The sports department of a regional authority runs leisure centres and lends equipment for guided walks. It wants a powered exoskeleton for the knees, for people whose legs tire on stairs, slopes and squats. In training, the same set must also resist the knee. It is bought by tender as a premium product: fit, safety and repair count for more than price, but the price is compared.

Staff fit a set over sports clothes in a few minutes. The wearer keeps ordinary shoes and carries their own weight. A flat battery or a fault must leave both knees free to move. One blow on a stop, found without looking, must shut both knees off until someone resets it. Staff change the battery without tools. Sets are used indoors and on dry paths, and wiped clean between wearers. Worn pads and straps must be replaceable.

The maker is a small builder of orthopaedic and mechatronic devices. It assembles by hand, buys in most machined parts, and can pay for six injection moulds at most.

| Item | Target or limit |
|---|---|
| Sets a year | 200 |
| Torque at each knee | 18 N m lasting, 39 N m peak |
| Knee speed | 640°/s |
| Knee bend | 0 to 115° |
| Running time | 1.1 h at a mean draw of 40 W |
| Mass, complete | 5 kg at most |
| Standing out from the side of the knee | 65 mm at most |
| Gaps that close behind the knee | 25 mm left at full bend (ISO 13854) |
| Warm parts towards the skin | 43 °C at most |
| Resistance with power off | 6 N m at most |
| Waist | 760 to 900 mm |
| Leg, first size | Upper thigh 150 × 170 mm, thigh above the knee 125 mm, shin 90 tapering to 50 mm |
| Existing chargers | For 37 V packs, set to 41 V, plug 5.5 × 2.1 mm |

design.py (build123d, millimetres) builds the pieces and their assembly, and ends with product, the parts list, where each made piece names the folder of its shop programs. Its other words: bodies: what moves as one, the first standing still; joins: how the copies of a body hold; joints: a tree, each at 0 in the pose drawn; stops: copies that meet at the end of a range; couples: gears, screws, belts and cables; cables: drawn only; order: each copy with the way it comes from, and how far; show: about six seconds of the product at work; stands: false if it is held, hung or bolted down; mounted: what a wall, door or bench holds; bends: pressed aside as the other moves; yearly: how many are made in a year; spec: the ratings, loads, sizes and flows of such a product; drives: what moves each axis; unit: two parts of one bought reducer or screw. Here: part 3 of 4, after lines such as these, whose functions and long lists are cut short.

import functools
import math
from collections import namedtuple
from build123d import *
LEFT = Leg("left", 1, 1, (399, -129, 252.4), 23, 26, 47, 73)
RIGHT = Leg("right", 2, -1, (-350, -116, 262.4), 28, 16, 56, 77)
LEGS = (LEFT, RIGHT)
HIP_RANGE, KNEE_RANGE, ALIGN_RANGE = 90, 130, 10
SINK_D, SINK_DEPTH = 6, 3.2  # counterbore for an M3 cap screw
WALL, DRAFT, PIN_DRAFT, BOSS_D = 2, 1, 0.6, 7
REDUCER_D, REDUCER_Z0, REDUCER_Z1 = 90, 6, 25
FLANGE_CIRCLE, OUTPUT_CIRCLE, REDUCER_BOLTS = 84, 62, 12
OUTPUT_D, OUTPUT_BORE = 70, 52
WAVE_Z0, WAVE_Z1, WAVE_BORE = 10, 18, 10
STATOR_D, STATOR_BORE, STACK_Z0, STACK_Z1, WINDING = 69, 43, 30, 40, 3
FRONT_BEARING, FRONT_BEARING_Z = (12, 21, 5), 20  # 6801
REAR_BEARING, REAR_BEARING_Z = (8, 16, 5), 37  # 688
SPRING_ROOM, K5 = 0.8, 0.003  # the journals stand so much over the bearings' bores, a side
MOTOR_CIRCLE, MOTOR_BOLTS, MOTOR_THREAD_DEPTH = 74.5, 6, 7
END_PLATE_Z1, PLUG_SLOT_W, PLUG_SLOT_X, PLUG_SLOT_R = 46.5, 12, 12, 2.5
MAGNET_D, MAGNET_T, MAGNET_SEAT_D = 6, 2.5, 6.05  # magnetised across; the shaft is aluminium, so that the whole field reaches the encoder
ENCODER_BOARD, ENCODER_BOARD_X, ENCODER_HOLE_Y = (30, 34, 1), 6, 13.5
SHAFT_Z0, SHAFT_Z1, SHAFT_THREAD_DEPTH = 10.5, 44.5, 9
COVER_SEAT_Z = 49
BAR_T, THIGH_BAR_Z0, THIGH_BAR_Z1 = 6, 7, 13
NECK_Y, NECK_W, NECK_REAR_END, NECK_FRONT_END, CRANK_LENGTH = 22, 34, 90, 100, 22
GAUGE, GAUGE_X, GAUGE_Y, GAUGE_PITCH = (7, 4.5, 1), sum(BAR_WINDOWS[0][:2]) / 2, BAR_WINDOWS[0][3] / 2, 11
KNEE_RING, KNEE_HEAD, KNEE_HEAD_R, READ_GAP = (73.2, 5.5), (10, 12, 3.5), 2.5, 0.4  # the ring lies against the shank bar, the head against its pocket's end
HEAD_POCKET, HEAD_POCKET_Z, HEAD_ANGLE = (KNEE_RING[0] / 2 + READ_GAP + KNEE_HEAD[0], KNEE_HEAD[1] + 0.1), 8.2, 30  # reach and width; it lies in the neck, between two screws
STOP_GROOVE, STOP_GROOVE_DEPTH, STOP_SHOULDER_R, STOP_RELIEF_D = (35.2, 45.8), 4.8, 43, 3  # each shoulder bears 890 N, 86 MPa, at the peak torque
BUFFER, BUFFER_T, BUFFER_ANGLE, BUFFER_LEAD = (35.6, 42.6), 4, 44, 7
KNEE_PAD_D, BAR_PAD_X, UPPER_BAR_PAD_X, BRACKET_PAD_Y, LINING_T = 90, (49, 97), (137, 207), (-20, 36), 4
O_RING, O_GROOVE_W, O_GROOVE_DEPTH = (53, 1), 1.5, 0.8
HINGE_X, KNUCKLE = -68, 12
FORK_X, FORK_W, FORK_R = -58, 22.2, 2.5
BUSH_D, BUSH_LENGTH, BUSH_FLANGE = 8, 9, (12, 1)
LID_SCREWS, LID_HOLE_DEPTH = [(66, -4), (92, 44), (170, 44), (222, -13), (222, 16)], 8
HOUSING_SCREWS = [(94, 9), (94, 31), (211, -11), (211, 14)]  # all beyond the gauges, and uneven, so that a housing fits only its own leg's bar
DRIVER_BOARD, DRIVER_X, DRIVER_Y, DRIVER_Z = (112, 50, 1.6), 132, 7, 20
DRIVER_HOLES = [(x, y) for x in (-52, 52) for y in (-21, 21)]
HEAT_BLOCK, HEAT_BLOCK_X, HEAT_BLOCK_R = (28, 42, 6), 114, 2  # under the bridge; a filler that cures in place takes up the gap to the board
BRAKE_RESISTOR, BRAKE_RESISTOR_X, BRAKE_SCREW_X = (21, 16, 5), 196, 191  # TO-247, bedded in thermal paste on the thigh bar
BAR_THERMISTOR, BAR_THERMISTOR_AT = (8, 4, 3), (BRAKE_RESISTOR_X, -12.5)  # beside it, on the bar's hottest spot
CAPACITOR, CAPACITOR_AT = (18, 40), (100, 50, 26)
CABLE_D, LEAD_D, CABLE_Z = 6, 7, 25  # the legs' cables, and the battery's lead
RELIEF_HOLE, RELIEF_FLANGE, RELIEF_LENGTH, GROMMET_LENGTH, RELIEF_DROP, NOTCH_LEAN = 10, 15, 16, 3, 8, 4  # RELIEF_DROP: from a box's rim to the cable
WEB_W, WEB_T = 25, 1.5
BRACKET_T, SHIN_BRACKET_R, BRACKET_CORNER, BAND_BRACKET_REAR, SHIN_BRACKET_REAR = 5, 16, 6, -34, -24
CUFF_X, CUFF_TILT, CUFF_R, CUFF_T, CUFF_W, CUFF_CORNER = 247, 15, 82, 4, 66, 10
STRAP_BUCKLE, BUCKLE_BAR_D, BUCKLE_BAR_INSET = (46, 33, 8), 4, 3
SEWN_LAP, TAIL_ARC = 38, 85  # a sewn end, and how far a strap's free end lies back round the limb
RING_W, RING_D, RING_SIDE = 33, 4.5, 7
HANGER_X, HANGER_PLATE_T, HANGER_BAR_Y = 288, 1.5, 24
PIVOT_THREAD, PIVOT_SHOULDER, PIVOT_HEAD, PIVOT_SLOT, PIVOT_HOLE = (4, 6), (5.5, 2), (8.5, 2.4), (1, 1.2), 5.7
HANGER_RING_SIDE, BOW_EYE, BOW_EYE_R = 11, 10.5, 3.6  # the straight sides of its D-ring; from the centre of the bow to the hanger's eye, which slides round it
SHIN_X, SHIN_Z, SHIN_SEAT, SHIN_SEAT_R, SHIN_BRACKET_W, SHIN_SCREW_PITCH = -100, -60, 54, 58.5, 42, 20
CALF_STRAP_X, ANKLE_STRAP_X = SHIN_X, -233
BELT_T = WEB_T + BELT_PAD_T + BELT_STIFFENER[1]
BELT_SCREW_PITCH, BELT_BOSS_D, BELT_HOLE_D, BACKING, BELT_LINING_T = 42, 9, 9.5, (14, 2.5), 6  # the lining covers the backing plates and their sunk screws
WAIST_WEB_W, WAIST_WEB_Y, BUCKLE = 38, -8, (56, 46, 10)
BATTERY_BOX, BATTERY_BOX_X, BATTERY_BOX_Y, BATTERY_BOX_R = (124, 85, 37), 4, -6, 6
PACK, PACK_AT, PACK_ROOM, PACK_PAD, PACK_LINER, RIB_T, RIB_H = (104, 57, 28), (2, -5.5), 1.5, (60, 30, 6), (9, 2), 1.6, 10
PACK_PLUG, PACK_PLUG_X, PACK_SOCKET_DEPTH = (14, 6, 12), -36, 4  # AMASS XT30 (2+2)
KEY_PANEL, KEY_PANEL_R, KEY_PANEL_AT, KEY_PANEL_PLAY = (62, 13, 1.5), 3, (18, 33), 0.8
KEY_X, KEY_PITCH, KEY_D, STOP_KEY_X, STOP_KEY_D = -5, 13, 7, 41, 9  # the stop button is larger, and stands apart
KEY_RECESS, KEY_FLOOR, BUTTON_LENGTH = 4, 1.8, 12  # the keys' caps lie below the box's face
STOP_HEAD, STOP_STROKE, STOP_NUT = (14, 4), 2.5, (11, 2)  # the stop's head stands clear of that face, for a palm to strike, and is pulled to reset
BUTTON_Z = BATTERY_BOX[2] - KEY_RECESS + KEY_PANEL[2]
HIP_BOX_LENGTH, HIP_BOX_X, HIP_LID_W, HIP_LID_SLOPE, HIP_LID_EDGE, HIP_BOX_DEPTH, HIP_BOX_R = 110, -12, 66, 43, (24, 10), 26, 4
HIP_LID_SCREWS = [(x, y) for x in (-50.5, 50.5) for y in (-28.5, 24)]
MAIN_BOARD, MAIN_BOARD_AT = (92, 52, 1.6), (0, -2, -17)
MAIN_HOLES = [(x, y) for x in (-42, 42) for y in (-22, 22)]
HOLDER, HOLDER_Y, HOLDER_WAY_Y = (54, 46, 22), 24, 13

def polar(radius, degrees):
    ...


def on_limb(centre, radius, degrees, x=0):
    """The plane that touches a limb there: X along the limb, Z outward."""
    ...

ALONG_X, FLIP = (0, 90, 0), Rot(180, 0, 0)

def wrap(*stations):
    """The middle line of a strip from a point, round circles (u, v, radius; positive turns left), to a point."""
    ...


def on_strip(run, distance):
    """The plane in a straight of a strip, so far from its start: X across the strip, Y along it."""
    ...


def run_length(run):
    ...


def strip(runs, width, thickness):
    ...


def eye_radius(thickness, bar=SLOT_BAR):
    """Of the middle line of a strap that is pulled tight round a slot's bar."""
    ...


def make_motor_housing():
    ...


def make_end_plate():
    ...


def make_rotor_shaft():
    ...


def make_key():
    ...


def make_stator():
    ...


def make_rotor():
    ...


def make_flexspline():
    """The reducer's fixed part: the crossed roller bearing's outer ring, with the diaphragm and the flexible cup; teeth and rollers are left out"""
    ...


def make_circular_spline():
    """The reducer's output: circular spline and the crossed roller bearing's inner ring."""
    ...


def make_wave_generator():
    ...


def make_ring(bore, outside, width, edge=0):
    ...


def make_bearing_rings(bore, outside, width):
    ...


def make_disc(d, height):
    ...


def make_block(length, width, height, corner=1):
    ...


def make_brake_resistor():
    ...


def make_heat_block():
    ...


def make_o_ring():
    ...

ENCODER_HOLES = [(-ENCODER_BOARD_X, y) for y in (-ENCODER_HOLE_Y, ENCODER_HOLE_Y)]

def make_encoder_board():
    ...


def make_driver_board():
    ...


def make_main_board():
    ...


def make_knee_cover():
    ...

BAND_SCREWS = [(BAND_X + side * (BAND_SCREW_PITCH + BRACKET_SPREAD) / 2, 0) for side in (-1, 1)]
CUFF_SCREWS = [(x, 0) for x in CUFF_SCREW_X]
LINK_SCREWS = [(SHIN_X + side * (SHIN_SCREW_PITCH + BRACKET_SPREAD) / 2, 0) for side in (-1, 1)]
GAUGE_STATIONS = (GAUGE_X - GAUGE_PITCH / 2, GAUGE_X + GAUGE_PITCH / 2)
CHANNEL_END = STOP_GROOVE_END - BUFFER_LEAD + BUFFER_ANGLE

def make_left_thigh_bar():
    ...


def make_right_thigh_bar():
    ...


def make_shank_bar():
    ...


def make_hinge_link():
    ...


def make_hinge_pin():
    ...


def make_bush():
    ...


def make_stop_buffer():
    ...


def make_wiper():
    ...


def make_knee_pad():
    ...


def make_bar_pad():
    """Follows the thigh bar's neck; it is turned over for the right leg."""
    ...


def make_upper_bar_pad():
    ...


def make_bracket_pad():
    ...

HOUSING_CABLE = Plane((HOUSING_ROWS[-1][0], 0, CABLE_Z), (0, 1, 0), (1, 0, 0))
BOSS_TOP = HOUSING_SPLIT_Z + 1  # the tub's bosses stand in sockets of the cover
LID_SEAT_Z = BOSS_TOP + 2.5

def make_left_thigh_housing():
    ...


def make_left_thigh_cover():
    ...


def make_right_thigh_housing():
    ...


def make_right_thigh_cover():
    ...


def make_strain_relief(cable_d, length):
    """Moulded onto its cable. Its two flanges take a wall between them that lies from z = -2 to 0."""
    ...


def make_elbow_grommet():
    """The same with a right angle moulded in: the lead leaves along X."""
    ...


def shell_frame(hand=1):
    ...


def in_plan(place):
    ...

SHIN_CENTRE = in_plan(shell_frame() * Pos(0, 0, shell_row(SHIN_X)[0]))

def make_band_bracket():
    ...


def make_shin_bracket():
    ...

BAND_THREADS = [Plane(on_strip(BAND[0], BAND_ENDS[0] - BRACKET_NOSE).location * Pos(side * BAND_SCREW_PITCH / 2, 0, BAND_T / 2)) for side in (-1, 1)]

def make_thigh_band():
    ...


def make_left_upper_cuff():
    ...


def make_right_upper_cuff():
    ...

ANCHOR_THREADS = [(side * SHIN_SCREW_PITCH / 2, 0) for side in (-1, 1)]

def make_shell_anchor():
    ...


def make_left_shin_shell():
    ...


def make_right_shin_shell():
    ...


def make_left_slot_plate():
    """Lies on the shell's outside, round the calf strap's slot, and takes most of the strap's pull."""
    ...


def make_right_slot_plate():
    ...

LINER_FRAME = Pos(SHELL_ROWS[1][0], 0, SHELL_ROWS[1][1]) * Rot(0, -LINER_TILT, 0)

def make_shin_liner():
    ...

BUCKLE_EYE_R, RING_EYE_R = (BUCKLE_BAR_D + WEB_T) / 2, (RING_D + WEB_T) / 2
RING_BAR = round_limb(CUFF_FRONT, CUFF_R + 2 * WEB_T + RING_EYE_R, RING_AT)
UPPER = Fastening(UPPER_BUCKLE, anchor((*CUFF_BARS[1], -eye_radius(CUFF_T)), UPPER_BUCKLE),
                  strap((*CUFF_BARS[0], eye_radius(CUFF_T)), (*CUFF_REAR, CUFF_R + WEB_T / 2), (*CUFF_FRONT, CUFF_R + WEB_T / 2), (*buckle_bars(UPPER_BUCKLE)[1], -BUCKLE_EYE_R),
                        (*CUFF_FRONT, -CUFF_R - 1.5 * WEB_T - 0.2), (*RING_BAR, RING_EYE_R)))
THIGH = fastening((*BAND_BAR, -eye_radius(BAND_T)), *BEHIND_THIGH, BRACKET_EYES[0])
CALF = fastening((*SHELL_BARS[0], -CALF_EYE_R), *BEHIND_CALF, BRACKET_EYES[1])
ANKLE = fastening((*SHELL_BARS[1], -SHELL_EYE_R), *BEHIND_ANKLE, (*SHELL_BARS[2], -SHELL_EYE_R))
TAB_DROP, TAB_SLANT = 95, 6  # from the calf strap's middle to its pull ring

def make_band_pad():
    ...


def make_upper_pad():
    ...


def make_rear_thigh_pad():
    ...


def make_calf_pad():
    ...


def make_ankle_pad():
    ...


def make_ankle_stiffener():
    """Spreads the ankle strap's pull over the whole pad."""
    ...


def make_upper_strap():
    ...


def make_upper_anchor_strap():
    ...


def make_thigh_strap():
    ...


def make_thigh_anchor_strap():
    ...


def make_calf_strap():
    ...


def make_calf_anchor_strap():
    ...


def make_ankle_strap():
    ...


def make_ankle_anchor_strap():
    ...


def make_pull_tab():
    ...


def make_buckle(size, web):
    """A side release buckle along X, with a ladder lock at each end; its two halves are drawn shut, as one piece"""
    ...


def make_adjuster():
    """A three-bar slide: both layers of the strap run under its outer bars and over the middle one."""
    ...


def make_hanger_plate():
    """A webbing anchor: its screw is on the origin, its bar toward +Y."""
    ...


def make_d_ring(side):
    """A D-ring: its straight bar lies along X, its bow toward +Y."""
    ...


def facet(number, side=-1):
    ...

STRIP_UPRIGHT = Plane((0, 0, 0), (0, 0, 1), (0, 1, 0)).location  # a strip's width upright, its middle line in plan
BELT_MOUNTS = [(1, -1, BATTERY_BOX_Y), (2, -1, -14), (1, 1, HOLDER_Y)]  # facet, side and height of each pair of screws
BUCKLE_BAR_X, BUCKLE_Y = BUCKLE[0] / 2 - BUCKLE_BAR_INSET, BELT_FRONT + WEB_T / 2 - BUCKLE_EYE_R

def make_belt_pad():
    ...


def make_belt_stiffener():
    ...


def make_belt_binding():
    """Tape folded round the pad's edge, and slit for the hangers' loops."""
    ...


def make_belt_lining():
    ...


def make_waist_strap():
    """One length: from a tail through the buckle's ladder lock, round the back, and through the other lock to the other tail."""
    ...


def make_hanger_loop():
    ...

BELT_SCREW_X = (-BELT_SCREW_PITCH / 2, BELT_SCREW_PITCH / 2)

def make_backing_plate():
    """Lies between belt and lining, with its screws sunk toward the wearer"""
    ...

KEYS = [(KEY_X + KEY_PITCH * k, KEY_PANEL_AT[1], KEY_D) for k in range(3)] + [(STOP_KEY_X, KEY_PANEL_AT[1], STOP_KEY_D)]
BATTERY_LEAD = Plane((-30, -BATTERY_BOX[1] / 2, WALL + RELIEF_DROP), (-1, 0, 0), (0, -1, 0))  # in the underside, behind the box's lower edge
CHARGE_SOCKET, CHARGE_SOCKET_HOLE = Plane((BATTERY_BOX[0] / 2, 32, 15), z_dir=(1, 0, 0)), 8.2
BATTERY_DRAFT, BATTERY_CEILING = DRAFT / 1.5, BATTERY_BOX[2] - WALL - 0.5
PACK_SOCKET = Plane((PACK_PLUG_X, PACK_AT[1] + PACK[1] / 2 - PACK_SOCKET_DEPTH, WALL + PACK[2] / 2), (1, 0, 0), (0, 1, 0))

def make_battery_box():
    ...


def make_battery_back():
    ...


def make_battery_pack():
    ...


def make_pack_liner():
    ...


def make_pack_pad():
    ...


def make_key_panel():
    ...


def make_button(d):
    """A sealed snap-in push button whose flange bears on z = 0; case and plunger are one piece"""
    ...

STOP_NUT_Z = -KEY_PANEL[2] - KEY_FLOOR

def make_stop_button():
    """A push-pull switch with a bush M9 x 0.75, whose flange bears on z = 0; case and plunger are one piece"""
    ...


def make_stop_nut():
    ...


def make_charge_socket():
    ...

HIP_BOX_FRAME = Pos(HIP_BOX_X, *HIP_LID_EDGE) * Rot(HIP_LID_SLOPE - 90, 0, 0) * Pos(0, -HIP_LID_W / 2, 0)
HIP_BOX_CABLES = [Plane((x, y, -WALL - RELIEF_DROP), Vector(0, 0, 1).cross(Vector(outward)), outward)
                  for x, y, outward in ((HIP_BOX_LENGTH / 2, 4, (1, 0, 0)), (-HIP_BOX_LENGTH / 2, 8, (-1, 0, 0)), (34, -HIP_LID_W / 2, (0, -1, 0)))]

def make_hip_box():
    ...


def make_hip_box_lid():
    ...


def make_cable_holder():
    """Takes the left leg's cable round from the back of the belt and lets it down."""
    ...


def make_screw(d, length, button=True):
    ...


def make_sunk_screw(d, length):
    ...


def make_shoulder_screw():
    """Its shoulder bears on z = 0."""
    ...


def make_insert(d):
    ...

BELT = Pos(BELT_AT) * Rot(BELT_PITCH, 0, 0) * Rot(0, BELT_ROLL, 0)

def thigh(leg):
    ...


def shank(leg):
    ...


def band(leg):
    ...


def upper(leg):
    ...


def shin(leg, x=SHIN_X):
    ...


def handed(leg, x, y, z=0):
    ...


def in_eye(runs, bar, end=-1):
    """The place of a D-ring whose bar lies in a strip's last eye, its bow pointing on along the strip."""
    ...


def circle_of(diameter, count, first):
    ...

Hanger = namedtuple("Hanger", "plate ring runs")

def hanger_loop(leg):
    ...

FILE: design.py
def hanger_line(bow, heading):
    """A hanger's middle line: from its free end, round the plate's bar, to a sewn eye round the ring's bow. It is set for standing, about 175 from bar to bar, and lies slack in a squat."""
    def spot(back, off, *radius):
        point = bow - polar(BOW_EYE + back, heading) + polar(off, heading + 90)
        return (point.X, point.Y, *radius)

    layer, lap_start = WEB_T + 0.05, 16.5
    eye, over, under = (HANGER_BAR_Y, HANGER_PLATE_T / 2, eye_radius(HANGER_PLATE_T)), (HANGER_BAR_Y + 16, -10, -12), spot(lap_start + SEWN_LAP + 0.5, BOW_EYE_R + 12, 12)
    return wrap(spot(lap_start, BOW_EYE_R + layer), *((u, v, layer - radius) for u, v, radius in (under, over)), eye, over, under,
                spot(0, 0, -BOW_EYE_R), spot(8, 4 - BOW_EYE_R, -4), spot(lap_start, BOW_EYE_R - layer - 4, 4), spot(lap_start + SEWN_LAP, BOW_EYE_R - layer))


def hanger(leg):
    """The plate swivels on its screw, and the ring in its loop, until the strap runs true between them."""
    screw = thigh(leg) * Pos(HANGER_X, 0, THIGH_BAR_Z1)
    loop = Plane(screw.inverse() * hanger_loop(leg))
    down = -loop.y_dir
    for _ in range(4):
        bow = loop.origin + down * HANGER_RING_SIDE
        across = Vector(bow.Y, -bow.X).normalized()
        down = (across - loop.x_dir * across.dot(loop.x_dir)).normalized() * math.copysign(1, across.dot(-loop.y_dir))
    plate, ring = Rot(0, 0, math.degrees(math.atan2(across.Y, across.X))), Plane(loop.origin, loop.x_dir, loop.x_dir.cross(down)).location
    from_plate = plate.inverse() * ring
    bar = Plane(from_plate).x_dir
    return Hanger(screw * plate, screw * ring, hanger_line(Vector(in_plan(from_plate * Pos(0, HANGER_RING_SIDE))), math.degrees(math.atan(bar.Z / bar.Y))))


HANGERS = {leg: hanger(leg) for leg in LEGS}


def on_hanger(leg, distance):
    """A place on the doubled straight, on which the slide sits."""
    return HANGERS[leg].plate * on_strip(HANGERS[leg].runs[4], distance).location


def make_left_hanger_strap():
    return strip(HANGERS[LEFT].runs, WEB_W, WEB_T)


def make_right_hanger_strap():
    return strip(HANGERS[RIGHT].runs, WEB_W, WEB_T)


BATTERY = BELT * facet(1).location * Pos(BATTERY_BOX_X, BATTERY_BOX_Y, 0)
HIP_BOX = BELT * facet(2).location * HIP_BOX_FRAME
CABLE_HOLDER = BELT * facet(1, 1).location * Pos(0, HOLDER_Y, 0)
ELBOW = HIP_BOX * HIP_BOX_CABLES[0].location * Rot(0, 0, 270 - HIP_LID_SLOPE)
MOUNTS = [BELT * facet(n, side).location * Pos(0, y, 0) for n, side, y in BELT_MOUNTS]
BELT_SCREWS = [mount * Pos(x, 0, -BELT_T) * FLIP for mount in MOUNTS for x in BELT_SCREW_X]
HINGE = Plane((HINGE_X, 0, KNUCKLE / 2), (1, 0, 0), (0, -1, 0)).location
TAB = on_strip(CALF.strap[-2], run_length(CALF.strap[-2]) - 30).location * Pos(0, 0, WEB_T / 2)


def leg_relief(leg):
    return thigh(leg) * HOUSING_CABLE.location


def pull_tab(leg):
    return shin(leg) * TAB * Rot(0, 0, leg.hand * (90 - TAB_SLANT))


def driver(leg):
    return thigh(leg) * handed(leg, DRIVER_X, DRIVER_Y, DRIVER_Z)


def shin_seat(leg):
    return shin(leg) * on_limb(SHIN_CENTRE, SHIN_SEAT_R, SHIN_SEAT).location


if __name__ == "__main__":
    motor_housing, end_plate, rotor_shaft, knee_cover = make_motor_housing(), make_end_plate(), make_rotor_shaft(), make_knee_cover()
    stator, rotor, key, magnet, encoder_board = make_stator(), make_rotor(), make_key(), make_disc(MAGNET_D, MAGNET_T), make_encoder_board()
    flexspline, circular_spline, wave_generator, o_ring = make_flexspline(), make_circular_spline(), make_wave_generator(), make_o_ring()
    front_inner, front_outer = make_bearing_rings(*FRONT_BEARING)
    rear_inner, rear_outer = make_bearing_rings(*REAR_BEARING)
    wave_spring, shaft_washer = make_ring(12.5, 15.8, SPRING_ROOM), make_ring(4.3, 12, 1)
    knee_ring, knee_head, gauge = make_ring(OUTPUT_D + 0.04, *KNEE_RING), make_block(*KNEE_HEAD, KNEE_HEAD_R), make_block(*GAUGE, 0.5)
    shank_bar, stop_buffer, wiper, knee_pad, bar_pad = make_shank_bar(), make_stop_buffer(), make_wiper(), make_knee_pad(), make_bar_pad()
    upper_bar_pad, bracket_pad, bar_thermistor = make_upper_bar_pad(), make_bracket_pad(), make_block(*BAR_THERMISTOR)
    hinge_link, hinge_pin, bush, shell_anchor = make_hinge_link(), make_hinge_pin(), make_bush(), make_shell_anchor()
    driver_board, capacitor, brake_resistor = make_driver_board(), make_disc(*CAPACITOR), make_brake_resistor()
    heat_block, gap_filler = make_heat_block(), make_block(*HEAT_BLOCK[:2], DRIVER_Z - THIGH_BAR_Z1 - HEAT_BLOCK[2], HEAT_BLOCK_R)
    rear_thigh_pad, calf_pad, ankle_pad, ankle_stiffener = make_rear_thigh_pad(), make_calf_pad(), make_ankle_pad(), make_ankle_stiffener()
    band_bracket, shin_bracket, thigh_band, band_pad, upper_pad, shin_liner = make_band_bracket(), make_shin_bracket(), make_thigh_band(), make_band_pad(), make_upper_pad(), make_shin_liner()
    upper_strap, thigh_strap, calf_strap, ankle_strap, tab = make_upper_strap(), make_thigh_strap(), make_calf_strap(), make_ankle_strap(), make_pull_tab()
    upper_anchor, thigh_anchor, calf_anchor, ankle_anchor = make_upper_anchor_strap(), make_thigh_anchor_strap(), make_calf_anchor_strap(), make_ankle_anchor_strap()
    buckle, adjuster, hanger_plate, pull_ring = make_buckle(STRAP_BUCKLE, WEB_W), make_adjuster(), make_hanger_plate(), make_d_ring(RING_SIDE)
    strain_relief, shoulder_screw = make_strain_relief(CABLE_D, RELIEF_LENGTH), make_shoulder_screw()
    loop, hanger_ring, backing_plate, button = make_hanger_loop(), make_d_ring(HANGER_RING_SIDE), make_backing_plate(), make_button(KEY_D)
    m25x4, m25x8, m3x6, m3x8, m3x10, m4x8 = (make_screw(*size) for size in ((2.5, 4), (2.5, 8), (3, 6), (3, 8), (3, 10), (4, 8)))
    sunk_m4x8, sunk_m4x10, sunk_m5x10, sunk_m5x12 = (make_sunk_screw(*size) for size in ((4, 8), (4, 10), (5, 10), (5, 12)))
    cap_m3x8, cap_m3x20, insert_m3, insert_m4 = make_screw(3, 8, False), make_screw(3, 20, False), make_insert(3), make_insert(4)

    assembly = Compound(children=[
        BELT * STRIP_UPRIGHT * make_belt_pad(),  # Belt pad-1
        BELT * STRIP_UPRIGHT * make_belt_lining(),  # Belt lining-1
        BELT * STRIP_UPRIGHT * make_belt_stiffener(),  # Belt stiffener-1
        BELT * STRIP_UPRIGHT * make_belt_binding(),  # Belt binding-1
        BELT * Pos(0, 0, WAIST_WEB_Y) * STRIP_UPRIGHT * make_waist_strap(),  # Waist strap-1
        BELT * Pos(0, BUCKLE_Y, WAIST_WEB_Y) * Rot(90, 0, 0) * make_buckle(BUCKLE, WAIST_WEB_W),  # Belt buckle-1
        *[mount * Pos(Z=-BELT_T) * FLIP * backing_plate for mount in MOUNTS],  # Backing plate
        *[place * Pos(Z=BACKING[1]) * sunk_m4x8 for place in BELT_SCREWS],  # Belt screw
        *[place * insert_m4 for place in BELT_SCREWS],  # Belt insert
        BATTERY * make_battery_back(),  # Battery box back-1
        BATTERY * make_battery_box(),  # Battery box-1
        BATTERY * Pos(*PACK_AT, WALL + PACK_LINER[0] / 2) * STRIP_UPRIGHT * make_pack_liner(),  # Pack liner-1
        BATTERY * make_battery_pack(),  # Battery pack-1

        BATTERY * PACK_SOCKET.location * make_block(*PACK_PLUG),  # Pack plug-1
        BATTERY * Pos(*PACK_AT, BATTERY_CEILING - PACK_PAD[2]) * make_pack_pad(),  # Pack pad-1
        BATTERY * Pos(*KEY_PANEL_AT, BATTERY_BOX[2] - KEY_RECESS) * make_key_panel(),  # Key panel-1
        *[BATTERY * Pos(x, y, BUTTON_Z) * button for x, y, _ in KEYS[:2]],  # Mode button
        BATTERY * Pos(*KEYS[2][:2], BUTTON_Z) * button,  # Power button-1
        BATTERY * Pos(*KEYS[3][:2], BUTTON_Z) * make_stop_button(),  # Stop button-1
        BATTERY * Pos(*KEYS[3][:2], BUTTON_Z + STOP_NUT_Z) * make_stop_nut(),  # Stop button nut-1
        BATTERY * CHARGE_SOCKET.location * make_charge_socket(),  # Charge socket-1
        HIP_BOX * make_hip_box(),  # Hip box-1
        HIP_BOX * make_hip_box_lid(),  # Hip box lid-1
        HIP_BOX * Pos(MAIN_BOARD_AT) * make_main_board(),  # Main board-1
        *[HIP_BOX * Pos(MAIN_BOARD_AT) * Pos(x, y, MAIN_BOARD[2]) * m3x6 for x, y in MAIN_HOLES],  # Main board screw
        *[HIP_BOX * Pos(x, y) * m3x6 for x, y in HIP_LID_SCREWS],  # Hip box screw
        *[HIP_BOX * Pos(MAIN_BOARD_AT) * Pos(x, y) * insert_m3 for x, y in MAIN_HOLES],  # Hip box insert
        *[HIP_BOX * Pos(x, y, -WALL) * insert_m3 for x, y in HIP_LID_SCREWS],  # Hip box insert
        CABLE_HOLDER * make_cable_holder(),  # Cable holder-1
        *[leg_relief(leg) * strain_relief for leg in LEGS],  # Strain relief
        *[HIP_BOX * plane.location * strain_relief for plane in HIP_BOX_CABLES[1:]],  # Strain relief
        BATTERY * BATTERY_LEAD.location * make_strain_relief(LEAD_D, GROMMET_LENGTH),  # Cable grommet-1
        ELBOW * make_elbow_grommet(),  # Elbow grommet-1
        *[hanger_loop(leg) * loop for leg in LEGS],  # Hanger loop
        *[HANGERS[leg].ring * hanger_ring for leg in LEGS],  # Hanger ring
        HANGERS[LEFT].plate * make_left_hanger_strap(),  # Left hanger strap-1
        HANGERS[RIGHT].plate * make_right_hanger_strap(),  # Right hanger strap-1
        *[on_hanger(leg, 14) * Pos(Z=WEB_T / 2) * adjuster for leg in LEGS],  # Hanger adjuster
        *[HANGERS[leg].plate * hanger_plate for leg in LEGS],  # Hanger plate
        *[thigh(leg) * Pos(HANGER_X, 0, THIGH_BAR_Z1) * shoulder_screw for leg in LEGS],  # Hanger screw

        thigh(LEFT) * make_left_thigh_bar(),  # Left thigh bar-1
        thigh(RIGHT) * make_right_thigh_bar(),  # Right thigh bar-1
        *[thigh(leg) * Pos(Z=THIGH_BAR_Z0 - LINING_T / 2) * Rot(90 - 90 * leg.hand, 0, 0) * Pos(Z=-LINING_T / 2) * bar_pad for leg in LEGS],  # Bar pad
        *[thigh(leg) * Pos(sum(UPPER_BAR_PAD_X) / 2, 0, THIGH_BAR_Z0 - LINING_T) * upper_bar_pad for leg in LEGS],  # Upper bar pad
        *[band(leg) * Pos(0, sum(BRACKET_PAD_Y) / 2, THIGH_BAR_Z0 - BRACKET_T - LINING_T) * bracket_pad for leg in LEGS],  # Bracket pad
        *[thigh(leg) * motor_housing for leg in LEGS],  # Motor housing
        *[thigh(leg) * stator for leg in LEGS],  # Knee motor stator
        *[thigh(leg) * rotor for leg in LEGS],  # Knee motor rotor
        *[thigh(leg) * rotor_shaft for leg in LEGS],  # Rotor shaft
        *[thigh(leg) * Pos(Z=FRONT_BEARING_Z) * front_inner for leg in LEGS],  # Front bearing inner ring
        *[thigh(leg) * Pos(Z=FRONT_BEARING_Z) * front_outer for leg in LEGS],  # Front bearing outer ring
        *[thigh(leg) * Pos(Z=REAR_BEARING_Z) * rear_inner for leg in LEGS],  # Rear bearing inner ring
        *[thigh(leg) * Pos(Z=REAR_BEARING_Z) * rear_outer for leg in LEGS],  # Rear bearing outer ring
        *[thigh(leg) * Pos(Z=REAR_BEARING_Z + REAR_BEARING[2]) * wave_spring for leg in LEGS],  # Wave washer
        *[thigh(leg) * end_plate for leg in LEGS],  # Motor end plate
        *[thigh(leg) * place * Pos(Z=END_PLATE_Z1) * m25x8 for leg in LEGS for place in circle_of(MOTOR_CIRCLE, MOTOR_BOLTS // 2, 30)],  # End plate screw
        *[thigh(leg) * Pos(Z=SHAFT_Z1 - MAGNET_T) * magnet for leg in LEGS],  # Encoder magnet
        *[thigh(leg) * Pos(ENCODER_BOARD_X, 0, END_PLATE_Z1 + ENCODER_BOARD[2]) * FLIP * encoder_board for leg in LEGS],  # Motor encoder board
        *[thigh(leg) * Pos(0, y, END_PLATE_Z1 + ENCODER_BOARD[2]) * m25x4 for leg in LEGS for _, y in ENCODER_HOLES],  # Encoder screw
        *[thigh(leg) * key for leg in LEGS],  # Shaft key
        *[thigh(leg) * wave_generator for leg in LEGS],  # Wave generator
        *[thigh(leg) * Pos(Z=WAVE_Z0 - 1) * shaft_washer for leg in LEGS],  # Shaft washer
        *[thigh(leg) * Pos(Z=WAVE_Z0 - 1) * FLIP * m4x8 for leg in LEGS],  # Thread-locked shaft screw
        *[thigh(leg) * flexspline for leg in LEGS],  # Flexspline
        *[shank(leg) * circular_spline for leg in LEGS],  # Circular spline
        *[thigh(leg) * place * Pos(Z=THIGH_BAR_Z0 + SINK_DEPTH) * FLIP * cap_m3x20 for leg in LEGS for place in circle_of(FLANGE_CIRCLE, REDUCER_BOLTS, 15)],  # Flange screw
        *[shank(leg) * Pos(Z=REDUCER_Z0) * knee_ring for leg in LEGS],  # Knee encoder ring
        *[thigh(leg) * Rot(0, 0, leg.hand * HEAD_ANGLE) * Pos(HEAD_POCKET[0] - KNEE_HEAD[0] / 2, 0, HEAD_POCKET_Z) * knee_head for leg in LEGS],  # Knee encoder head
        *[thigh(leg) * Pos(x, leg.hand * NECK_Y + side * GAUGE_Y, THIGH_BAR_Z0 + BAR_T / 2) * Rot(side * 90, 0, 0) * gauge for leg in LEGS for x in GAUGE_STATIONS for side in (1, -1)],  # Torque gauge
        *[thigh(leg) * knee_cover for leg in LEGS],  # Knee cover
        *[thigh(leg) * place * Pos(Z=COVER_SEAT_Z) * m25x8 for leg in LEGS for place in circle_of(MOTOR_CIRCLE, MOTOR_BOLTS // 2, 90)],  # Knee cover screw

        thigh(LEFT) * make_left_thigh_housing(),  # Left thigh housing-1
        thigh(RIGHT) * make_right_thigh_housing(),  # Right thigh housing-1
        thigh(LEFT) * make_left_thigh_cover(),  # Left thigh cover-1
        thigh(RIGHT) * make_right_thigh_cover(),  # Right thigh cover-1
        *[thigh(leg) * handed(leg, x, y, THIGH_BAR_Z1 + WALL) * m3x8 for leg in LEGS for x, y in HOUSING_SCREWS],  # Housing screw
        *[thigh(leg) * handed(leg, HEAT_BLOCK_X, DRIVER_Y, THIGH_BAR_Z1) * heat_block for leg in LEGS],  # Heat block
        *[thigh(leg) * handed(leg, HEAT_BLOCK_X, DRIVER_Y, THIGH_BAR_Z1 + HEAT_BLOCK[2]) * gap_filler for leg in LEGS],  # Gap filler
        *[thigh(leg) * Pos(BRAKE_RESISTOR_X, 0, THIGH_BAR_Z1) * brake_resistor for leg in LEGS],  # Brake resistor
        *[thigh(leg) * Pos(BRAKE_SCREW_X, 0, THIGH_BAR_Z1 + BRAKE_RESISTOR[2]) * m3x10 for leg in LEGS],  # Resistor screw
        *[thigh(leg) * handed(leg, *BAR_THERMISTOR_AT, THIGH_BAR_Z1) * bar_thermistor for leg in LEGS],  # Bar thermistor
        *[driver(leg) * driver_board for leg in LEGS],  # Driver board
        *[driver(leg) * Pos(x, y) * insert_m3 for leg in LEGS for x, y in DRIVER_HOLES],  # Driver board insert
        *[driver(leg) * Pos(x, y, DRIVER_BOARD[2]) * m3x6 for leg in LEGS for x, y in DRIVER_HOLES],  # Driver board screw
        *[thigh(leg) * handed(leg, *CAPACITOR_AT) * Rot(ALONG_X) * capacitor for leg in LEGS],  # Bus capacitor
        *[thigh(leg) * handed(leg, x, y, BOSS_TOP) * insert_m3 for leg in LEGS for x, y in LID_SCREWS],  # Thigh cover insert
        *[thigh(leg) * handed(leg, x, y, LID_SEAT_Z) * m3x8 for leg in LEGS for x, y in LID_SCREWS],  # Thigh cover screw

        *[shank(leg) * shank_bar for leg in LEGS],  # Shank bar
        *[shank(leg) * Pos(Z=BAR_T - O_GROOVE_DEPTH + O_RING[1] / 2) * o_ring for leg in LEGS],  # Output seal
        *[shank(leg) * place * Pos(Z=SINK_DEPTH) * FLIP * cap_m3x8 for leg in LEGS for place in circle_of(OUTPUT_CIRCLE, REDUCER_BOLTS, 15)],  # Output screw
        *[shank(leg) * Rot(0, 0, side * (CHANNEL_END - BUFFER_ANGLE / 2)) * Pos(Z=BAR_T - STOP_GROOVE_DEPTH) * stop_buffer for leg in LEGS for side in (leg.hand, -leg.hand)],  # Stop buffer
        *[shank(leg) * Pos(Z=BAR_T) * wiper for leg in LEGS],  # Felt wiper
        *[shank(leg) * Pos(Z=-LINING_T) * knee_pad for leg in LEGS],  # Knee pad
        *[shank(leg) * hinge_link for leg in LEGS],  # Hinge link
        *[shank(leg) * HINGE * Rot(turn, 0, 0) * Pos(Z=-FORK_W / 2) * bush for leg in LEGS for turn in (0, 180)],  # Hinge bush
        *[shank(leg) * HINGE * hinge_pin for leg in LEGS],  # Hinge pin

        *[band(leg) * band_bracket for leg in LEGS],  # Band bracket
        *[shin(leg) * shin_bracket for leg in LEGS],  # Shin bracket
        *[thigh(leg) * Pos(x, y, THIGH_BAR_Z0 - BRACKET_T) * FLIP * sunk_m5x10 for leg in LEGS for x, y in BAND_SCREWS],  # Band bracket screw
        *[shank(leg) * Pos(x, y, KNUCKLE + BRACKET_T) * sunk_m5x12 for leg in LEGS for x, y in LINK_SCREWS],  # Shin bracket screw
        *[band(leg) * thigh_band for leg in LEGS],  # Thigh band
        *[band(leg) * plane.location * Pos(Z=BRACKET_T) * sunk_m5x10 for leg in LEGS for plane in BAND_THREADS],  # Band screw
        upper(LEFT) * make_left_upper_cuff(),  # Left upper cuff-1
        upper(RIGHT) * make_right_upper_cuff(),  # Right upper cuff-1
        shank(LEFT) * shell_frame(1) * make_left_shin_shell(),  # Left shin shell-1
        shank(RIGHT) * shell_frame(-1) * make_right_shin_shell(),  # Right shin shell-1
        shank(LEFT) * shell_frame(1) * make_left_slot_plate(),  # Left slot plate-1
        shank(RIGHT) * shell_frame(-1) * make_right_slot_plate(),  # Right slot plate-1
        *[shin_seat(leg) * shell_anchor for leg in LEGS],  # Shell anchor
        *[shin_seat(leg) * Pos(x, y, BRACKET_T) * sunk_m5x12 for leg in LEGS for x, y in ANCHOR_THREADS],  # Shell screw
        *[thigh(leg) * Pos(x, y, THIGH_BAR_Z0 - CUFF_T) * FLIP * sunk_m4x10 for leg in LEGS for x, y in CUFF_SCREWS],  # Cuff screw
        *[band(leg) * band_pad for leg in LEGS],  # Band pad
        *[upper(leg) * upper_pad for leg in LEGS],  # Upper pad
        *[shank(leg) * shell_frame(leg.hand) * LINER_FRAME * shin_liner for leg in LEGS],  # Shin liner
        *[band(leg) * rear_thigh_pad for leg in LEGS],  # Rear thigh pad
        *[shin(leg) * calf_pad for leg in LEGS],  # Calf pad
        *[shin(leg, ANKLE_STRAP_X) * ankle_pad for leg in LEGS],  # Ankle pad
        *[shin(leg, ANKLE_STRAP_X) * ankle_stiffener for leg in LEGS],  # Ankle stiffener
        *[upper(leg) * upper_strap for leg in LEGS],  # Upper strap
        *[upper(leg) * upper_anchor for leg in LEGS],  # Upper anchor strap
        *[upper(leg) * UPPER.buckle.location * Rot(0, 0, 90) * buckle for leg in LEGS],  # Upper buckle
        *[upper(leg) * in_eye(UPPER.strap, RING_BAR) * pull_ring for leg in LEGS],  # Thigh pull ring
        *[band(leg) * thigh_strap for leg in LEGS],  # Thigh strap
        *[band(leg) * thigh_anchor for leg in LEGS],  # Thigh anchor strap
        *[band(leg) * THIGH.buckle.location * Rot(0, 0, 90) * buckle for leg in LEGS],  # Thigh buckle
        *[shin(leg) * calf_strap for leg in LEGS],  # Calf strap
        *[shin(leg) * calf_anchor for leg in LEGS],  # Calf anchor strap
        *[shin(leg) * CALF.buckle.location * Rot(0, 0, 90) * buckle for leg in LEGS],  # Calf buckle
        *[pull_tab(leg) * tab for leg in LEGS],  # Pull tab
        *[pull_tab(leg) * Pos(0, TAB_DROP, WEB_T / 2 + RING_EYE_R) * pull_ring for leg in LEGS],  # Calf pull ring
        *[shin(leg, ANKLE_STRAP_X) * ankle_strap for leg in LEGS],  # Ankle strap
        *[shin(leg, ANKLE_STRAP_X) * ankle_anchor for leg in LEGS],  # Ankle anchor strap
        *[shin(leg, ANKLE_STRAP_X) * ANKLE.buckle.location * Rot(0, 0, 90) * buckle for leg in LEGS],  # Ankle buckle
    ])


# ======== Product

YELLOW, NAVY, GREY, BLACK = "#f0d020 paint", "#27324a plastic", "#585e6c paint", "#1b1b1e paint"
NAVY_CLOTH, BLACK_CLOTH, BLACK_PLASTIC = "#222a40 plastic", "#141416 plastic", "#1b1b1e plastic"
STRAPS = ("Upper", "Thigh", "Calf", "Ankle")
MADE = {
    ("aluminium 6061-T6", "aluminium"): ["Motor housing", "Motor end plate", "Heat block", "Backing plate"],
    ("aluminium 7075-T6", "aluminium"): ["Rotor shaft", "Shell anchor"],
    ("aluminium 7075-T6", BLACK): ["Left thigh bar", "Right thigh bar", "Shank bar", "Hinge link", "Band bracket", "Left slot plate", "Right slot plate"],
    ("aluminium 6061-T6", BLACK): ["Shin bracket"],
    ("aluminium 6061-T6", YELLOW): ["Thigh band", "Left upper cuff", "Right upper cuff"],
    ("PA6-GF30", "#f0d020 plastic"): ["Left shin shell", "Right shin shell"],
    ("PA12", GREY): ["Left thigh housing", "Right thigh housing", "Left thigh cover", "Right thigh cover"],
    ("PA12", "#27324a paint"): ["Hip box", "Hip box lid"],
    ("PC-ABS V0", NAVY): ["Battery box", "Battery box back"],
    ("PC-ABS", BLACK_PLASTIC): ["Knee cover"],
    ("PA12", BLACK_PLASTIC): ["Cable holder"],
    ("ABS", BLACK_PLASTIC): ["Ankle stiffener"],
    ("PET", BLACK_PLASTIC): ["Belt stiffener"],
    ("acrylic", "black plastic"): ["Key panel"],
    ("rubber NBR", "black rubber"): ["Stop buffer"],
    ("felt", BLACK_PLASTIC): ["Felt wiper"],
    ("foam", NAVY_CLOTH): ["Band pad", "Upper pad", "Belt lining"],  # with closed cells, faced with polyurethane-coated knit
    ("foam", BLACK_PLASTIC): ["Rear thigh pad", "Calf pad", "Ankle pad", "Knee pad", "Bar pad", "Upper bar pad", "Bracket pad", "Pack pad", "Pack liner"],  # firm, with closed cells
    ("fabric", NAVY_CLOTH): ["Belt pad", "Shin liner"],  # spacer fabric, both faces coated with polyurethane
    ("fabric", BLACK_CLOTH): ["Waist strap", "Hanger loop", "Left hanger strap", "Right hanger strap", "Pull tab", *[f"{place} {kind}" for place in STRAPS for kind in ("strap", "anchor strap")]],  # webbing; the leg straps' is coated with polyurethane
    ("FR4", "green plastic"): ["Motor encoder board", "Driver board", "Main board"],
}
# Screws that join metal to metal get a medium thread locker; those that touch PC-ABS get none, as it would crack.
CATALOGUE = {
    "ISO4762 M3x20": ["Flange screw"], "ISO4762 M3x8": ["Output screw"], "ISO7380 M2.5x4": ["Encoder screw"], "ISO7380 M2.5x8": ["End plate screw", "Knee cover screw"],
    "ISO7380 M3x6": ["Main board screw", "Hip box screw", "Driver board screw"], "ISO7380 M3x8": ["Housing screw", "Thigh cover screw"], "ISO7380 M3x10": ["Resistor screw"],
    "ISO7380 M4x8": ["Thread-locked shaft screw"], "ISO10642 M4x8": ["Belt screw"], "ISO10642 M4x10": ["Cuff screw"],
    "ISO10642 M5x10": ["Band bracket screw", "Band screw"], "ISO10642 M5x12": ["Shin bracket screw", "Shell screw"],
    "INSERT M3x4": ["Hip box insert", "Driver board insert", "Thigh cover insert"], "INSERT M4x4": ["Belt insert"],
    "BEARING 6801": ["Front bearing inner ring", "Front bearing outer ring"], "BEARING 688": ["Rear bearing inner ring", "Rear bearing outer ring"],
    "ORING 53x1": ["Output seal"], "MAGNET 6x2.5": ["Encoder magnet"],
}
REDUCER = "strain wave reducer, flat hat type size 20 ratio 50, with sealed crossed roller output bearing"
MOTOR = "frameless brushless motor 69 x 10, 36 V, 0.6 N m rated, 1.5 N m peak, with winding thermistor"
KNEE_ENCODER = "absolute magnetic ring encoder 70, 14 bit"
BUTTON = "sealed snap-in push button 7 mm, 48 V, with ring lamp"
UNITS = {  # name: what is bought, material, finish, grams
    "Flexspline": (REDUCER, "steel", "steel", 222), "Circular spline": (REDUCER, "steel", "steel", 205), "Wave generator": (REDUCER, "steel", "steel", 93),
    "Knee motor stator": (MOTOR, "steel", "copper", 175), "Knee motor rotor": (MOTOR, "steel", "blackened steel", 58),
    "Knee encoder ring": (KNEE_ENCODER, "steel", "blackened steel", 6), "Knee encoder head": (KNEE_ENCODER, "PA6", "black plastic", 1),
    "Torque gauge": ("foil strain gauge half bridge 350 ohm, sealed", "PA6", "#b06a28 plastic", 0.1),
    "Shaft key": ("parallel key DIN 6885 A 3 x 3 x 6", "steel", "steel", 0.4),
    "Wave washer": ("wave spring washer for a 16 mm bearing, free height 1.4", "spring steel", "blackened steel", 0.2),
    "Shaft washer": ("large washer DIN 9021 M4", "steel", "zinc steel", 0.8),
    "Hinge pin": ("hardened dowel pin ISO 8734 6 x 40", "steel", "steel", 8.9),
    "Hanger plate": ("steel anchor plate for 25 mm webbing", "steel", "blackened steel", 7),
    "Hanger screw": ("shoulder screw DIN 923 M4 x 2, with thread lock", "steel", "blackened steel", 1.9),
    "Hinge bush": ("flanged plain bearing 6 x 8 x 10, steel-backed bronze and PTFE", "steel", "zinc steel", 1.9),
    "Gap filler": ("two-part thermal gap filler 3 W/mK, cured in place", "silicone", "#8aa0b8 plastic", 3.5),
    "Brake resistor": ("thick film power resistor TO-247, 12 ohm, 150 W, insulated base", "PA6", "black plastic", 4),
    "Bar thermistor": ("NTC thermistor 10 kohm, surface sensor with leads", "PA6", "black plastic", 0.5),
    "Bus capacitor": ("electrolytic capacitor 2200 uF 63 V, 18 x 40", "aluminium", "#203060 plastic", 15),
    "Battery pack": ("lithium polymer battery 37 V 1.5 Ah, 55 Wh, 15 A lasting and 35 A peak, with protection board, thermistor and XT30 socket", "aluminium", "#3060b0 plastic", 340),
    "Pack plug": ("plug XT30 (2+2), two power pins of 15 A and two for charging", "PA6", "black plastic", 2),
    "Mode button": (f"{BUTTON}, momentary", "PA6", "#d0d4d8 plastic", 1), "Power button": (f"{BUTTON}, latching", "PA6", "#d0d4d8 plastic", 1),
    "Stop button": ("sealed push-pull stop switch M9 with 14 mm mushroom head, 48 V, latching, pulled to reset, two normally closed contacts", "PA6", "#d0d4d8 plastic", 5),
    "Stop button nut": ("panel nut M9 x 0.75", "brass", "zinc steel", 0.7),
    "Charge socket": ("snap-in DC socket 5.5 x 2.1, 48 V 3 A", "PA6", "black plastic", 3),
    "Strain relief": ("flanged strain relief, sold moulded onto its 6 mm cable", "rubber", "black rubber", 1.8),
    "Cable grommet": ("flanged grommet, sold moulded onto its 7 mm cable", "rubber", "black rubber", 0.8),
    "Elbow grommet": ("flanged right-angle grommet, sold moulded onto its 7 mm cable", "rubber", "black rubber", 2),
    "Belt buckle": ("side release buckle with two ladder locks for 38 mm webbing", "acetal (POM)", "black plastic", 18),
    "Belt binding": ("nylon binding tape 16 mm, cut to length", "fabric", NAVY_CLOTH, 7),
    "Hanger ring": ("deep D-ring for 25 mm webbing", "acetal (POM)", "black plastic", 2),
    **{f"{place} buckle": ("side release buckle with ladder lock for 25 mm webbing", "acetal (POM)", "black plastic", 7) for place in STRAPS},
    "Hanger adjuster": ("three-bar slide for 25 mm webbing", "acetal (POM)", "black plastic", 2),
    **{f"{place} pull ring": ("D-ring for 25 mm webbing", "acetal (POM)", "#f0602a plastic", 2) for place in ("Thigh", "Calf")},
}
PIECES = {name: {"folder": name.lower().replace(" ", "_"), "material": material, "finish": finish} for (material, finish), names in MADE.items() for name in names}
PIECES |= {name: piece | {"flexible": True} for name, piece in PIECES.items() if piece["finish"] == BLACK_CLOTH}
PIECES |= {name: {"bought": size} for size, names in CATALOGUE.items() for name in names}
PIECES |= {name: {"bought": what, "material": material, "finish": finish, "grams": grams} for name, (what, material, finish, grams) in UNITS.items()}
PIECES["Band screw"]["finish"] = "zinc steel"
PIECES["Hanger screw"]["threads"] = [{"male": True, "d": PIVOT_THREAD[0], "pitch": 0.7, "from": [0, 0, 0], "to": [0, 0, -PIVOT_THREAD[1]]}]
PIECES["Stop button"]["threads"] = [{"male": True, "d": STOP_KEY_D, "pitch": 0.75, "from": [0, 0, -7.5], "to": [0, 0, -1]}]
PIECES["Stop button nut"]["threads"] = [{"male": False, "d": STOP_KEY_D, "pitch": 0.75, "from": [0, 0, 0], "to": [0, 0, -STOP_NUT[1]]}]
PIECES["Circular spline"]["threads"] = [{"male": False, "d": 3, "pitch": 0.5, "from": (place * Pos(Z=REDUCER_Z0)).position, "to": (place * Pos(Z=REDUCER_Z0 + 7)).position}
                                        for place in circle_of(OUTPUT_CIRCLE, REDUCER_BOLTS, 15)]

COUNTS = {"Hinge bush": 2, "Stop buffer": 2, "Torque gauge": 4, "Band bracket screw": 2, "Shin bracket screw": 2, "Band screw": 2, "Shell screw": 2, "Cuff screw": 2, "Encoder screw": 2,
          "End plate screw": 3, "Knee cover screw": 3, "Housing screw": 4, "Driver board insert": 4, "Driver board screw": 4, "Thigh cover insert": 5, "Thigh cover screw": 5,
          "Flange screw": REDUCER_BOLTS, "Output screw": REDUCER_BOLTS}


def of(leg, *names):
    """The copies of these pieces on that leg."""
    copies = []
    for name in names:
        own, count = f"{leg.name.title()} {name.lower()}", COUNTS.get(name, 1)
        copies += [f"{own}-1"] if own in PIECES else [f"{name}-{count * (leg.number - 1) + k + 1}" for k in range(count)]
    return copies


def numbered(name, first, last):
    return [f"{name}-{k}" for k in range(first, last + 1)]


def at(place, *point):
    return [round(v, 3) for v in (place * Pos(*point)).position]


def way(place, *direction):
    return [round(v, 6) for v in ((place * Pos(*direction)).position - place.position).normalized()]


def put(copies, place=None, direction=(0, 0, 1), travel=60):
    return {"put": copies} | ({"from": way(place, *direction), "travel": travel} if place else {})


def threaded(copies):
    """Straps are threaded through their slots and buckles; the soft pads are bent and laid in"""
    return {"put": copies, "in_place": "threaded"}


def leg_bodies(leg):
    return {
        f"{leg.name} thigh": of(leg, "Thigh bar", "Bar pad", "Motor housing", "Knee motor stator", "Front bearing outer ring", "Rear bearing outer ring", "Wave washer", "Motor end plate",
                                "End plate screw", "Motor encoder board", "Encoder screw", "Flexspline", "Flange screw", "Knee encoder head", "Torque gauge", "Knee cover", "Knee cover screw", "Thigh housing",
                                "Thigh cover", "Housing screw", "Heat block", "Gap filler", "Driver board", "Driver board insert", "Driver board screw", "Bus capacitor", "Thigh cover insert",
                                "Thigh cover screw", "Strain relief", "Band bracket", "Band bracket screw", "Thigh band", "Upper cuff", "Cuff screw", "Band pad", "Upper pad", "Upper strap",
                                "Upper anchor strap", "Upper buckle", "Thigh pull ring", "Thigh strap", "Thigh anchor strap", "Thigh buckle", "Hanger plate", "Hanger screw",
                                "Brake resistor", "Resistor screw", "Bar thermistor", "Band screw", "Rear thigh pad", "Upper bar pad", "Bracket pad"),
        f"{leg.name} rotor": of(leg, "Rotor shaft", "Knee motor rotor", "Front bearing inner ring", "Rear bearing inner ring", "Encoder magnet", "Shaft key", "Wave generator", "Shaft washer", "Thread-locked shaft screw"),
        f"{leg.name} shank": of(leg, "Shank bar", "Circular spline", "Knee encoder ring", "Output seal", "Output screw", "Hinge bush", "Stop buffer", "Felt wiper", "Knee pad"),
        f"{leg.name} shin": of(leg, "Hinge link", "Hinge pin", "Shin bracket", "Shin bracket screw", "Shin shell", "Shin liner", "Calf strap", "Calf anchor strap", "Calf buckle", "Pull tab",
                               "Calf pull ring", "Ankle strap", "Ankle anchor strap", "Ankle buckle", "Shell anchor", "Shell screw", "Slot plate", "Calf pad", "Ankle pad", "Ankle stiffener"),
    }


def leg_joins(leg):
    pairs = {
        "glue": [("Knee motor stator", "Motor housing"), ("Knee motor rotor", "Rotor shaft"), ("Encoder magnet", "Rotor shaft"), ("Knee encoder ring", "Circular spline"), ("Knee encoder head", "Thigh bar"),
                 ("Rear bearing outer ring", "Motor end plate"),  # with retaining compound, which sets under the wave washer's preload
                 ("Heat block", "Thigh bar"), ("Gap filler", "Heat block"), ("Bar thermistor", "Thigh bar"),  # with a filled epoxy, which conducts heat
                 ("Stop buffer", "Shank bar"),  # at its far end only, so that its whole length gives
                 ("Torque gauge", "Thigh bar"), ("Felt wiper", "Shank bar"), ("Knee pad", "Shank bar"), ("Bar pad", "Thigh bar"), ("Upper bar pad", "Thigh bar"), ("Bracket pad", "Band bracket"),
                 ("Shell anchor", "Shin shell"), ("Slot plate", "Shin shell"), ("Ankle pad", "Ankle stiffener"),
                 ("Bus capacitor", "Thigh housing"), ("Band pad", "Thigh band"), ("Upper pad", "Upper cuff"), ("Shin liner", "Shin shell")],
        # All inserts, here and on the belt, are knurled and melted in
        "press": [("Front bearing outer ring", "Motor housing"), ("Front bearing inner ring", "Rotor shaft"), ("Rear bearing inner ring", "Rotor shaft"), ("Shaft key", "Rotor shaft"), ("Hinge pin", "Hinge link"),
                  ("Hinge bush", "Shank bar"), ("Driver board insert", "Thigh housing"), ("Thigh cover insert", "Thigh housing")],
        "sew": [("Rear thigh pad", "Thigh strap"), ("Calf pad", "Calf strap"), ("Ankle stiffener", "Ankle strap"),  # by loops, through which the strap slides
                *[(f"{place} buckle", f"{place} anchor strap") for place in STRAPS], ("Thigh pull ring", "Upper strap"), ("Pull tab", "Calf strap"), ("Calf pull ring", "Pull tab"),
                ("Hanger ring", "Hanger loop"), ("Hanger ring", "Hanger strap")],
        # Each of these straps goes round the bar of a slot, and is sewn back on itself or, on the hanger, held by its slide
        "tie": [("Upper strap", "Upper cuff"), ("Upper anchor strap", "Upper cuff"), ("Thigh strap", "Band bracket"), ("Calf strap", "Shin bracket"), ("Hanger strap", "Hanger plate"),
                ("Thigh anchor strap", "Thigh band"), ("Calf anchor strap", "Shin shell"), ("Ankle strap", "Shin shell"), ("Ankle anchor strap", "Shin shell"),
                # These are laced: the wearer sets each strap's length, and the buckle's ladder lock or the hanger's slide keeps it
                *[(f"{place} strap", f"{place} buckle") for place in STRAPS], ("Hanger strap", "Hanger adjuster")],
    }
    joins = [[copy, *of(leg, b), how] for how, some in pairs.items() for a, b in some for copy in of(leg, a)]
    return joins + [[*of(leg, "Hanger loop"), layer, "sew"] for layer in ("Waist strap-1", "Belt stiffener-1")]


def leg_joints(leg):
    side, knee_axis = leg.name, way(thigh(leg), 0, 0, leg.hand)
    return [
        # The hanger is webbing on a swivelling plate: it follows the wearer's hip every way, and only the fore and aft swing of the two is listed
        {"name": f"{side} hip", "type": "hinge", "on": "belt", "moves": f"{side} thigh", "at": at(on_hanger(leg, 30), 0, 0, 0), "axis": knee_axis,
         "range": [leg.pitch - HIP_RANGE, leg.pitch], "flexes": of(leg, "Hanger strap")[0], "holds_by": "load"},
        {"name": f"{side} knee", "type": "hinge", "on": f"{side} thigh", "moves": f"{side} shank", "at": at(thigh(leg), 0, 0, 17), "axis": knee_axis, "range": [-leg.bend, KNEE_RANGE - leg.bend]},
        {"name": f"{side} rotor", "type": "hinge", "on": f"{side} thigh", "moves": f"{side} rotor", "at": at(thigh(leg), 0, 0, STACK_Z0), "axis": knee_axis},
        # A free hinge, which the wearer's shin sets
        {"name": f"{side} shank alignment", "type": "hinge", "on": f"{side} shank", "moves": f"{side} shin", "at": at(shank(leg) * HINGE, 0, 0, 0), "axis": way(shank(leg), 0, leg.hand, 0),
         "range": [-ALIGN_RANGE, ALIGN_RANGE], "holds_by": "load"},
    ]

def leg_order(leg):
    side, top, low = leg.name, thigh(leg), shank(leg)
    these = functools.partial(of, leg)
    inward, bushes, band_seat = (0, 0, -1), these("Hinge bush"), band(leg) * BAND_THREADS[0].location
    into_fork = lambda side: [[reach * v for v in way(low, *direction)] for reach, direction in ((BUSH_LENGTH + 0.5, (0, -side, 0)), (40, (-1, 0, 0)))]
    group = lambda name, *steps: {"group": f"{side} {name}", "steps": list(steps)}
    built = lambda name: [f"@{side} {name}"]
    return [
        group("rotor", put(these("Rotor shaft")), put(these("Knee motor rotor"), top), put(these("Rear bearing inner ring", "Rear bearing outer ring"), top), put(these("Encoder magnet"), top)),
        group("motor", put(these("Motor housing")), put(these("Knee motor stator"), top), put(these("Front bearing inner ring", "Front bearing outer ring"), top), put(built("rotor"), top),
              put(these("Wave washer"), top), put(these("Motor end plate"), top), put(these("End plate screw"), top), put(these("Motor encoder board"), top), put(these("Encoder screw"), top),
              put(these("Shaft key"), top, (1, 0, 0)), put(these("Flexspline", "Circular spline", "Wave generator"), top, inward), put(these("Shaft washer"), top, inward),
              put(these("Thread-locked shaft screw"), top, inward), put(these("Knee encoder ring"), top, inward)),
        group("shank", put(these("Shank bar")), put(these("Output seal"), low), put(these("Stop buffer"), low), put(these("Felt wiper"), low),
              *[{"put": [copy], "path": into_fork(side)} for copy, side in zip(bushes, (1, -1))], put(these("Hinge link"), low, (-1, 0, 0)), put(these("Hinge pin"), low, (0, leg.hand, 0))),
        group("housing", put(these("Thigh housing")), put(these("Driver board insert"), top), put(these("Thigh cover insert"), top), put(these("Bus capacitor"), top)),
        group("band", put(these("Thigh band")), put(these("Band bracket"), band_seat), put(these("Band screw"), band_seat)),
        group("shell", put(these("Shin shell")), put(these("Slot plate"), low * shell_frame(leg.hand), (0, leg.hand, 0), 30), put(these("Shell anchor"), shin_seat(leg), inward, 30), put(these("Shin bracket"), shin_seat(leg)), put(these("Shell screw"), shin_seat(leg)),
              put(these("Shin liner"), low * shell_frame(leg.hand), inward)),
        group("ankle pad", put(these("Ankle stiffener")), put(these("Ankle pad"), low, (0, leg.hand, 0))),
        group("leg", put(these("Thigh bar")), put(these("Knee encoder head"), top), put(these("Torque gauge"), top), put(built("motor"), top), put(these("Flange screw"), top, inward),
              put(built("shank"), top, inward), put(these("Output screw"), top, inward), put(these("Knee pad", "Bar pad", "Upper bar pad"), top, inward), put(these("Knee cover"), top), put(these("Knee cover screw"), top),
              put(built("band"), top, inward, 30), put(these("Band bracket screw"), top, inward, 20), put(these("Bracket pad"), top, inward, 20),
              put(these("Upper cuff"), top, inward, 30), put(these("Cuff screw"), top, inward, 20),
              put(built("housing"), top), put(these("Housing screw"), top), put(these("Heat block", "Brake resistor", "Bar thermistor"), top), put(these("Gap filler", "Resistor screw"), top),
              put(these("Driver board"), top), put(these("Driver board screw"), top), put(these("Strain relief"), top), put(these("Thigh cover"), top), put(these("Thigh cover screw"), top),
              put(built("shell"), low, (-1, 0, 0), 80), put(these("Shin bracket screw"), low), threaded(these("Band pad")), threaded(these("Upper pad")),
              put(these("Thigh pull ring"), top, (0, leg.hand, -1)),
              *[step for name, place, one in zip(STRAPS, (upper(leg), band(leg), shin(leg), shin(leg)), (UPPER, THIGH, CALF, ANKLE)) for step in (
                  put(these(f"{name} buckle"), place * one.buckle.location, travel=30), threaded(these(f"{name} anchor strap")), threaded(these(f"{name} strap")))],
              put(these("Rear thigh pad"), top, (0, leg.hand, 0), 20), put(these("Calf pad"), low, (0, leg.hand, 0), 20), put(built("ankle pad"), low, (-1, 0, 0), 70),
              put(these("Calf pull ring"), low), threaded(these("Pull tab"))),
    ]


def sew_hanger(leg):
    return [*[put(of(leg, name), thigh(leg)) for name in ("Hanger ring", "Hanger adjuster", "Hanger plate")], threaded(of(leg, "Hanger strap")), threaded(of(leg, "Hanger loop"))]


def hang(leg):
    return [put([f"@{leg.name} leg"], thigh(leg), (-1, 0, 0), 150), put(of(leg, "Hanger screw"), thigh(leg), travel=20)]


HIP_BOX_RELIEFS = ["Elbow grommet-1", "Strain relief-3", "Strain relief-4"]
BELT_ORDER = [
    {"group": "battery back", "steps": [put(["Battery box back-1"]), put(numbered("Belt insert", 1, 2), BATTERY, (0, 0, -1)), put(["Pack liner-1"], BATTERY)]},
    {"group": "battery box", "steps": [put(["Battery box-1"]), put(["Key panel-1"], BATTERY), put(["Mode button-1", "Mode button-2", "Power button-1", "Stop button-1"], BATTERY),
                                       put(["Stop button nut-1"], BATTERY, (0, 0, -1)), put(["Charge socket-1"], BATTERY, (1, 0, 0)), put(["Pack pad-1", "Cable grommet-1"], BATTERY, (0, 0, -1))]},
    {"group": "pack", "steps": [put(["Battery pack-1"]), put(["Pack plug-1"], BATTERY, (0, 1, 0), 20)]},
    {"group": "controller", "steps": [put(["Hip box-1"]), put(numbered("Hip box insert", 1, 8), HIP_BOX), put(numbered("Belt insert", 3, 4), MOUNTS[1], (0, 0, -1)), put(["Main board-1"], HIP_BOX),
                                      put(numbered("Main board screw", 1, 4), HIP_BOX), put(HIP_BOX_RELIEFS, HIP_BOX),
                                      put(["Hip box lid-1"], HIP_BOX), put(numbered("Hip box screw", 1, 4), HIP_BOX)]},
    {"group": "holder", "steps": [put(["Cable holder-1"]), put(numbered("Belt insert", 5, 6), CABLE_HOLDER, (0, 0, -1))]},
    # All is sewn before a stiff part goes on
    put(["Belt pad-1"]), put(["Belt stiffener-1"], BELT, travel=90), *sew_hanger(LEFT), *sew_hanger(RIGHT), threaded(["Belt binding-1"]), put(["Belt buckle-1"], BELT, (0, -1, 0)), threaded(["Waist strap-1"]),
    *[step for k, (mount, name) in enumerate(zip(MOUNTS, ("@battery back", "@controller", "@holder"))) for step in (
        put([name], mount), put([f"Backing plate-{k + 1}"], mount, (0, 0, -1), 30), put(numbered("Belt screw", 2 * k + 1, 2 * k + 2), mount, (0, 0, -1), 30))],
]
LAST_STEPS = [put(["Belt lining-1"], BELT, travel=90), put(["@pack"], BATTERY), put(["@battery box"], BATTERY)]
BELT_JOINS = [
    *[[layer, "Belt pad-1", "sew"] for layer in ("Waist strap-1", "Belt stiffener-1", "Belt binding-1")],
    ["Waist strap-1", "Belt buckle-1", "tie"],  # laced round the bars of its ladder locks
    *[[f"Belt insert-{k + 1}", ("Battery box back-1", "Hip box-1", "Cable holder-1")[k // 2], "press"] for k in range(6)],
    *[[insert, "Hip box-1", "press"] for insert in numbered("Hip box insert", 1, 8)],
    *[[copy, "Battery box-1", "snap"] for copy in ("Charge socket-1", "Mode button-1", "Mode button-2", "Power button-1", "Battery box back-1")],
    *[[copy, "Battery box-1", "glue"] for copy in ("Key panel-1", "Pack pad-1", "Cable grommet-1")], ["Pack plug-1", "Battery pack-1", "press"],
    ["Pack liner-1", "Battery box back-1", "glue"], ["Elbow grommet-1", "Hip box-1", "glue"],
    ["Belt lining-1", "Belt stiffener-1", "glue"],  # self-adhesive, so that it peels off the screws and is renewed
]


def cable(d, finish, *stations):
    """Stations are (body, place, point, direction)."""
    return {"d": d, "finish": finish, "through": [[body, at(place, *point), way(place, *direction)] for body, place, point, direction in stations]}


def stations(body, place):
    return lambda x, y, z, direction=(1, 0, 0): (body, place, (x, y, z), direction)


BACKWARD, DOWNWARD, UPWARD = (-1, 0, 0), (0, 0, -1), (0, 0, 1)
POWER_PLUG_HEIGHT, BRAKE_PLUG_HEIGHT, SIGNAL_PLUG_HEIGHT, SIGNAL_PITCH, PLUG_DEPTH, RELIEF_INSIDE = 2.6, 4, 4, 1.25, 8, WALL + 2
POLES = ((1, "red rubber"), (-1, "black rubber"))
SIGNALS = ((-1, "green rubber"), (0, "yellow rubber"), (1, "white rubber"))  # CAN low, CAN high, permit
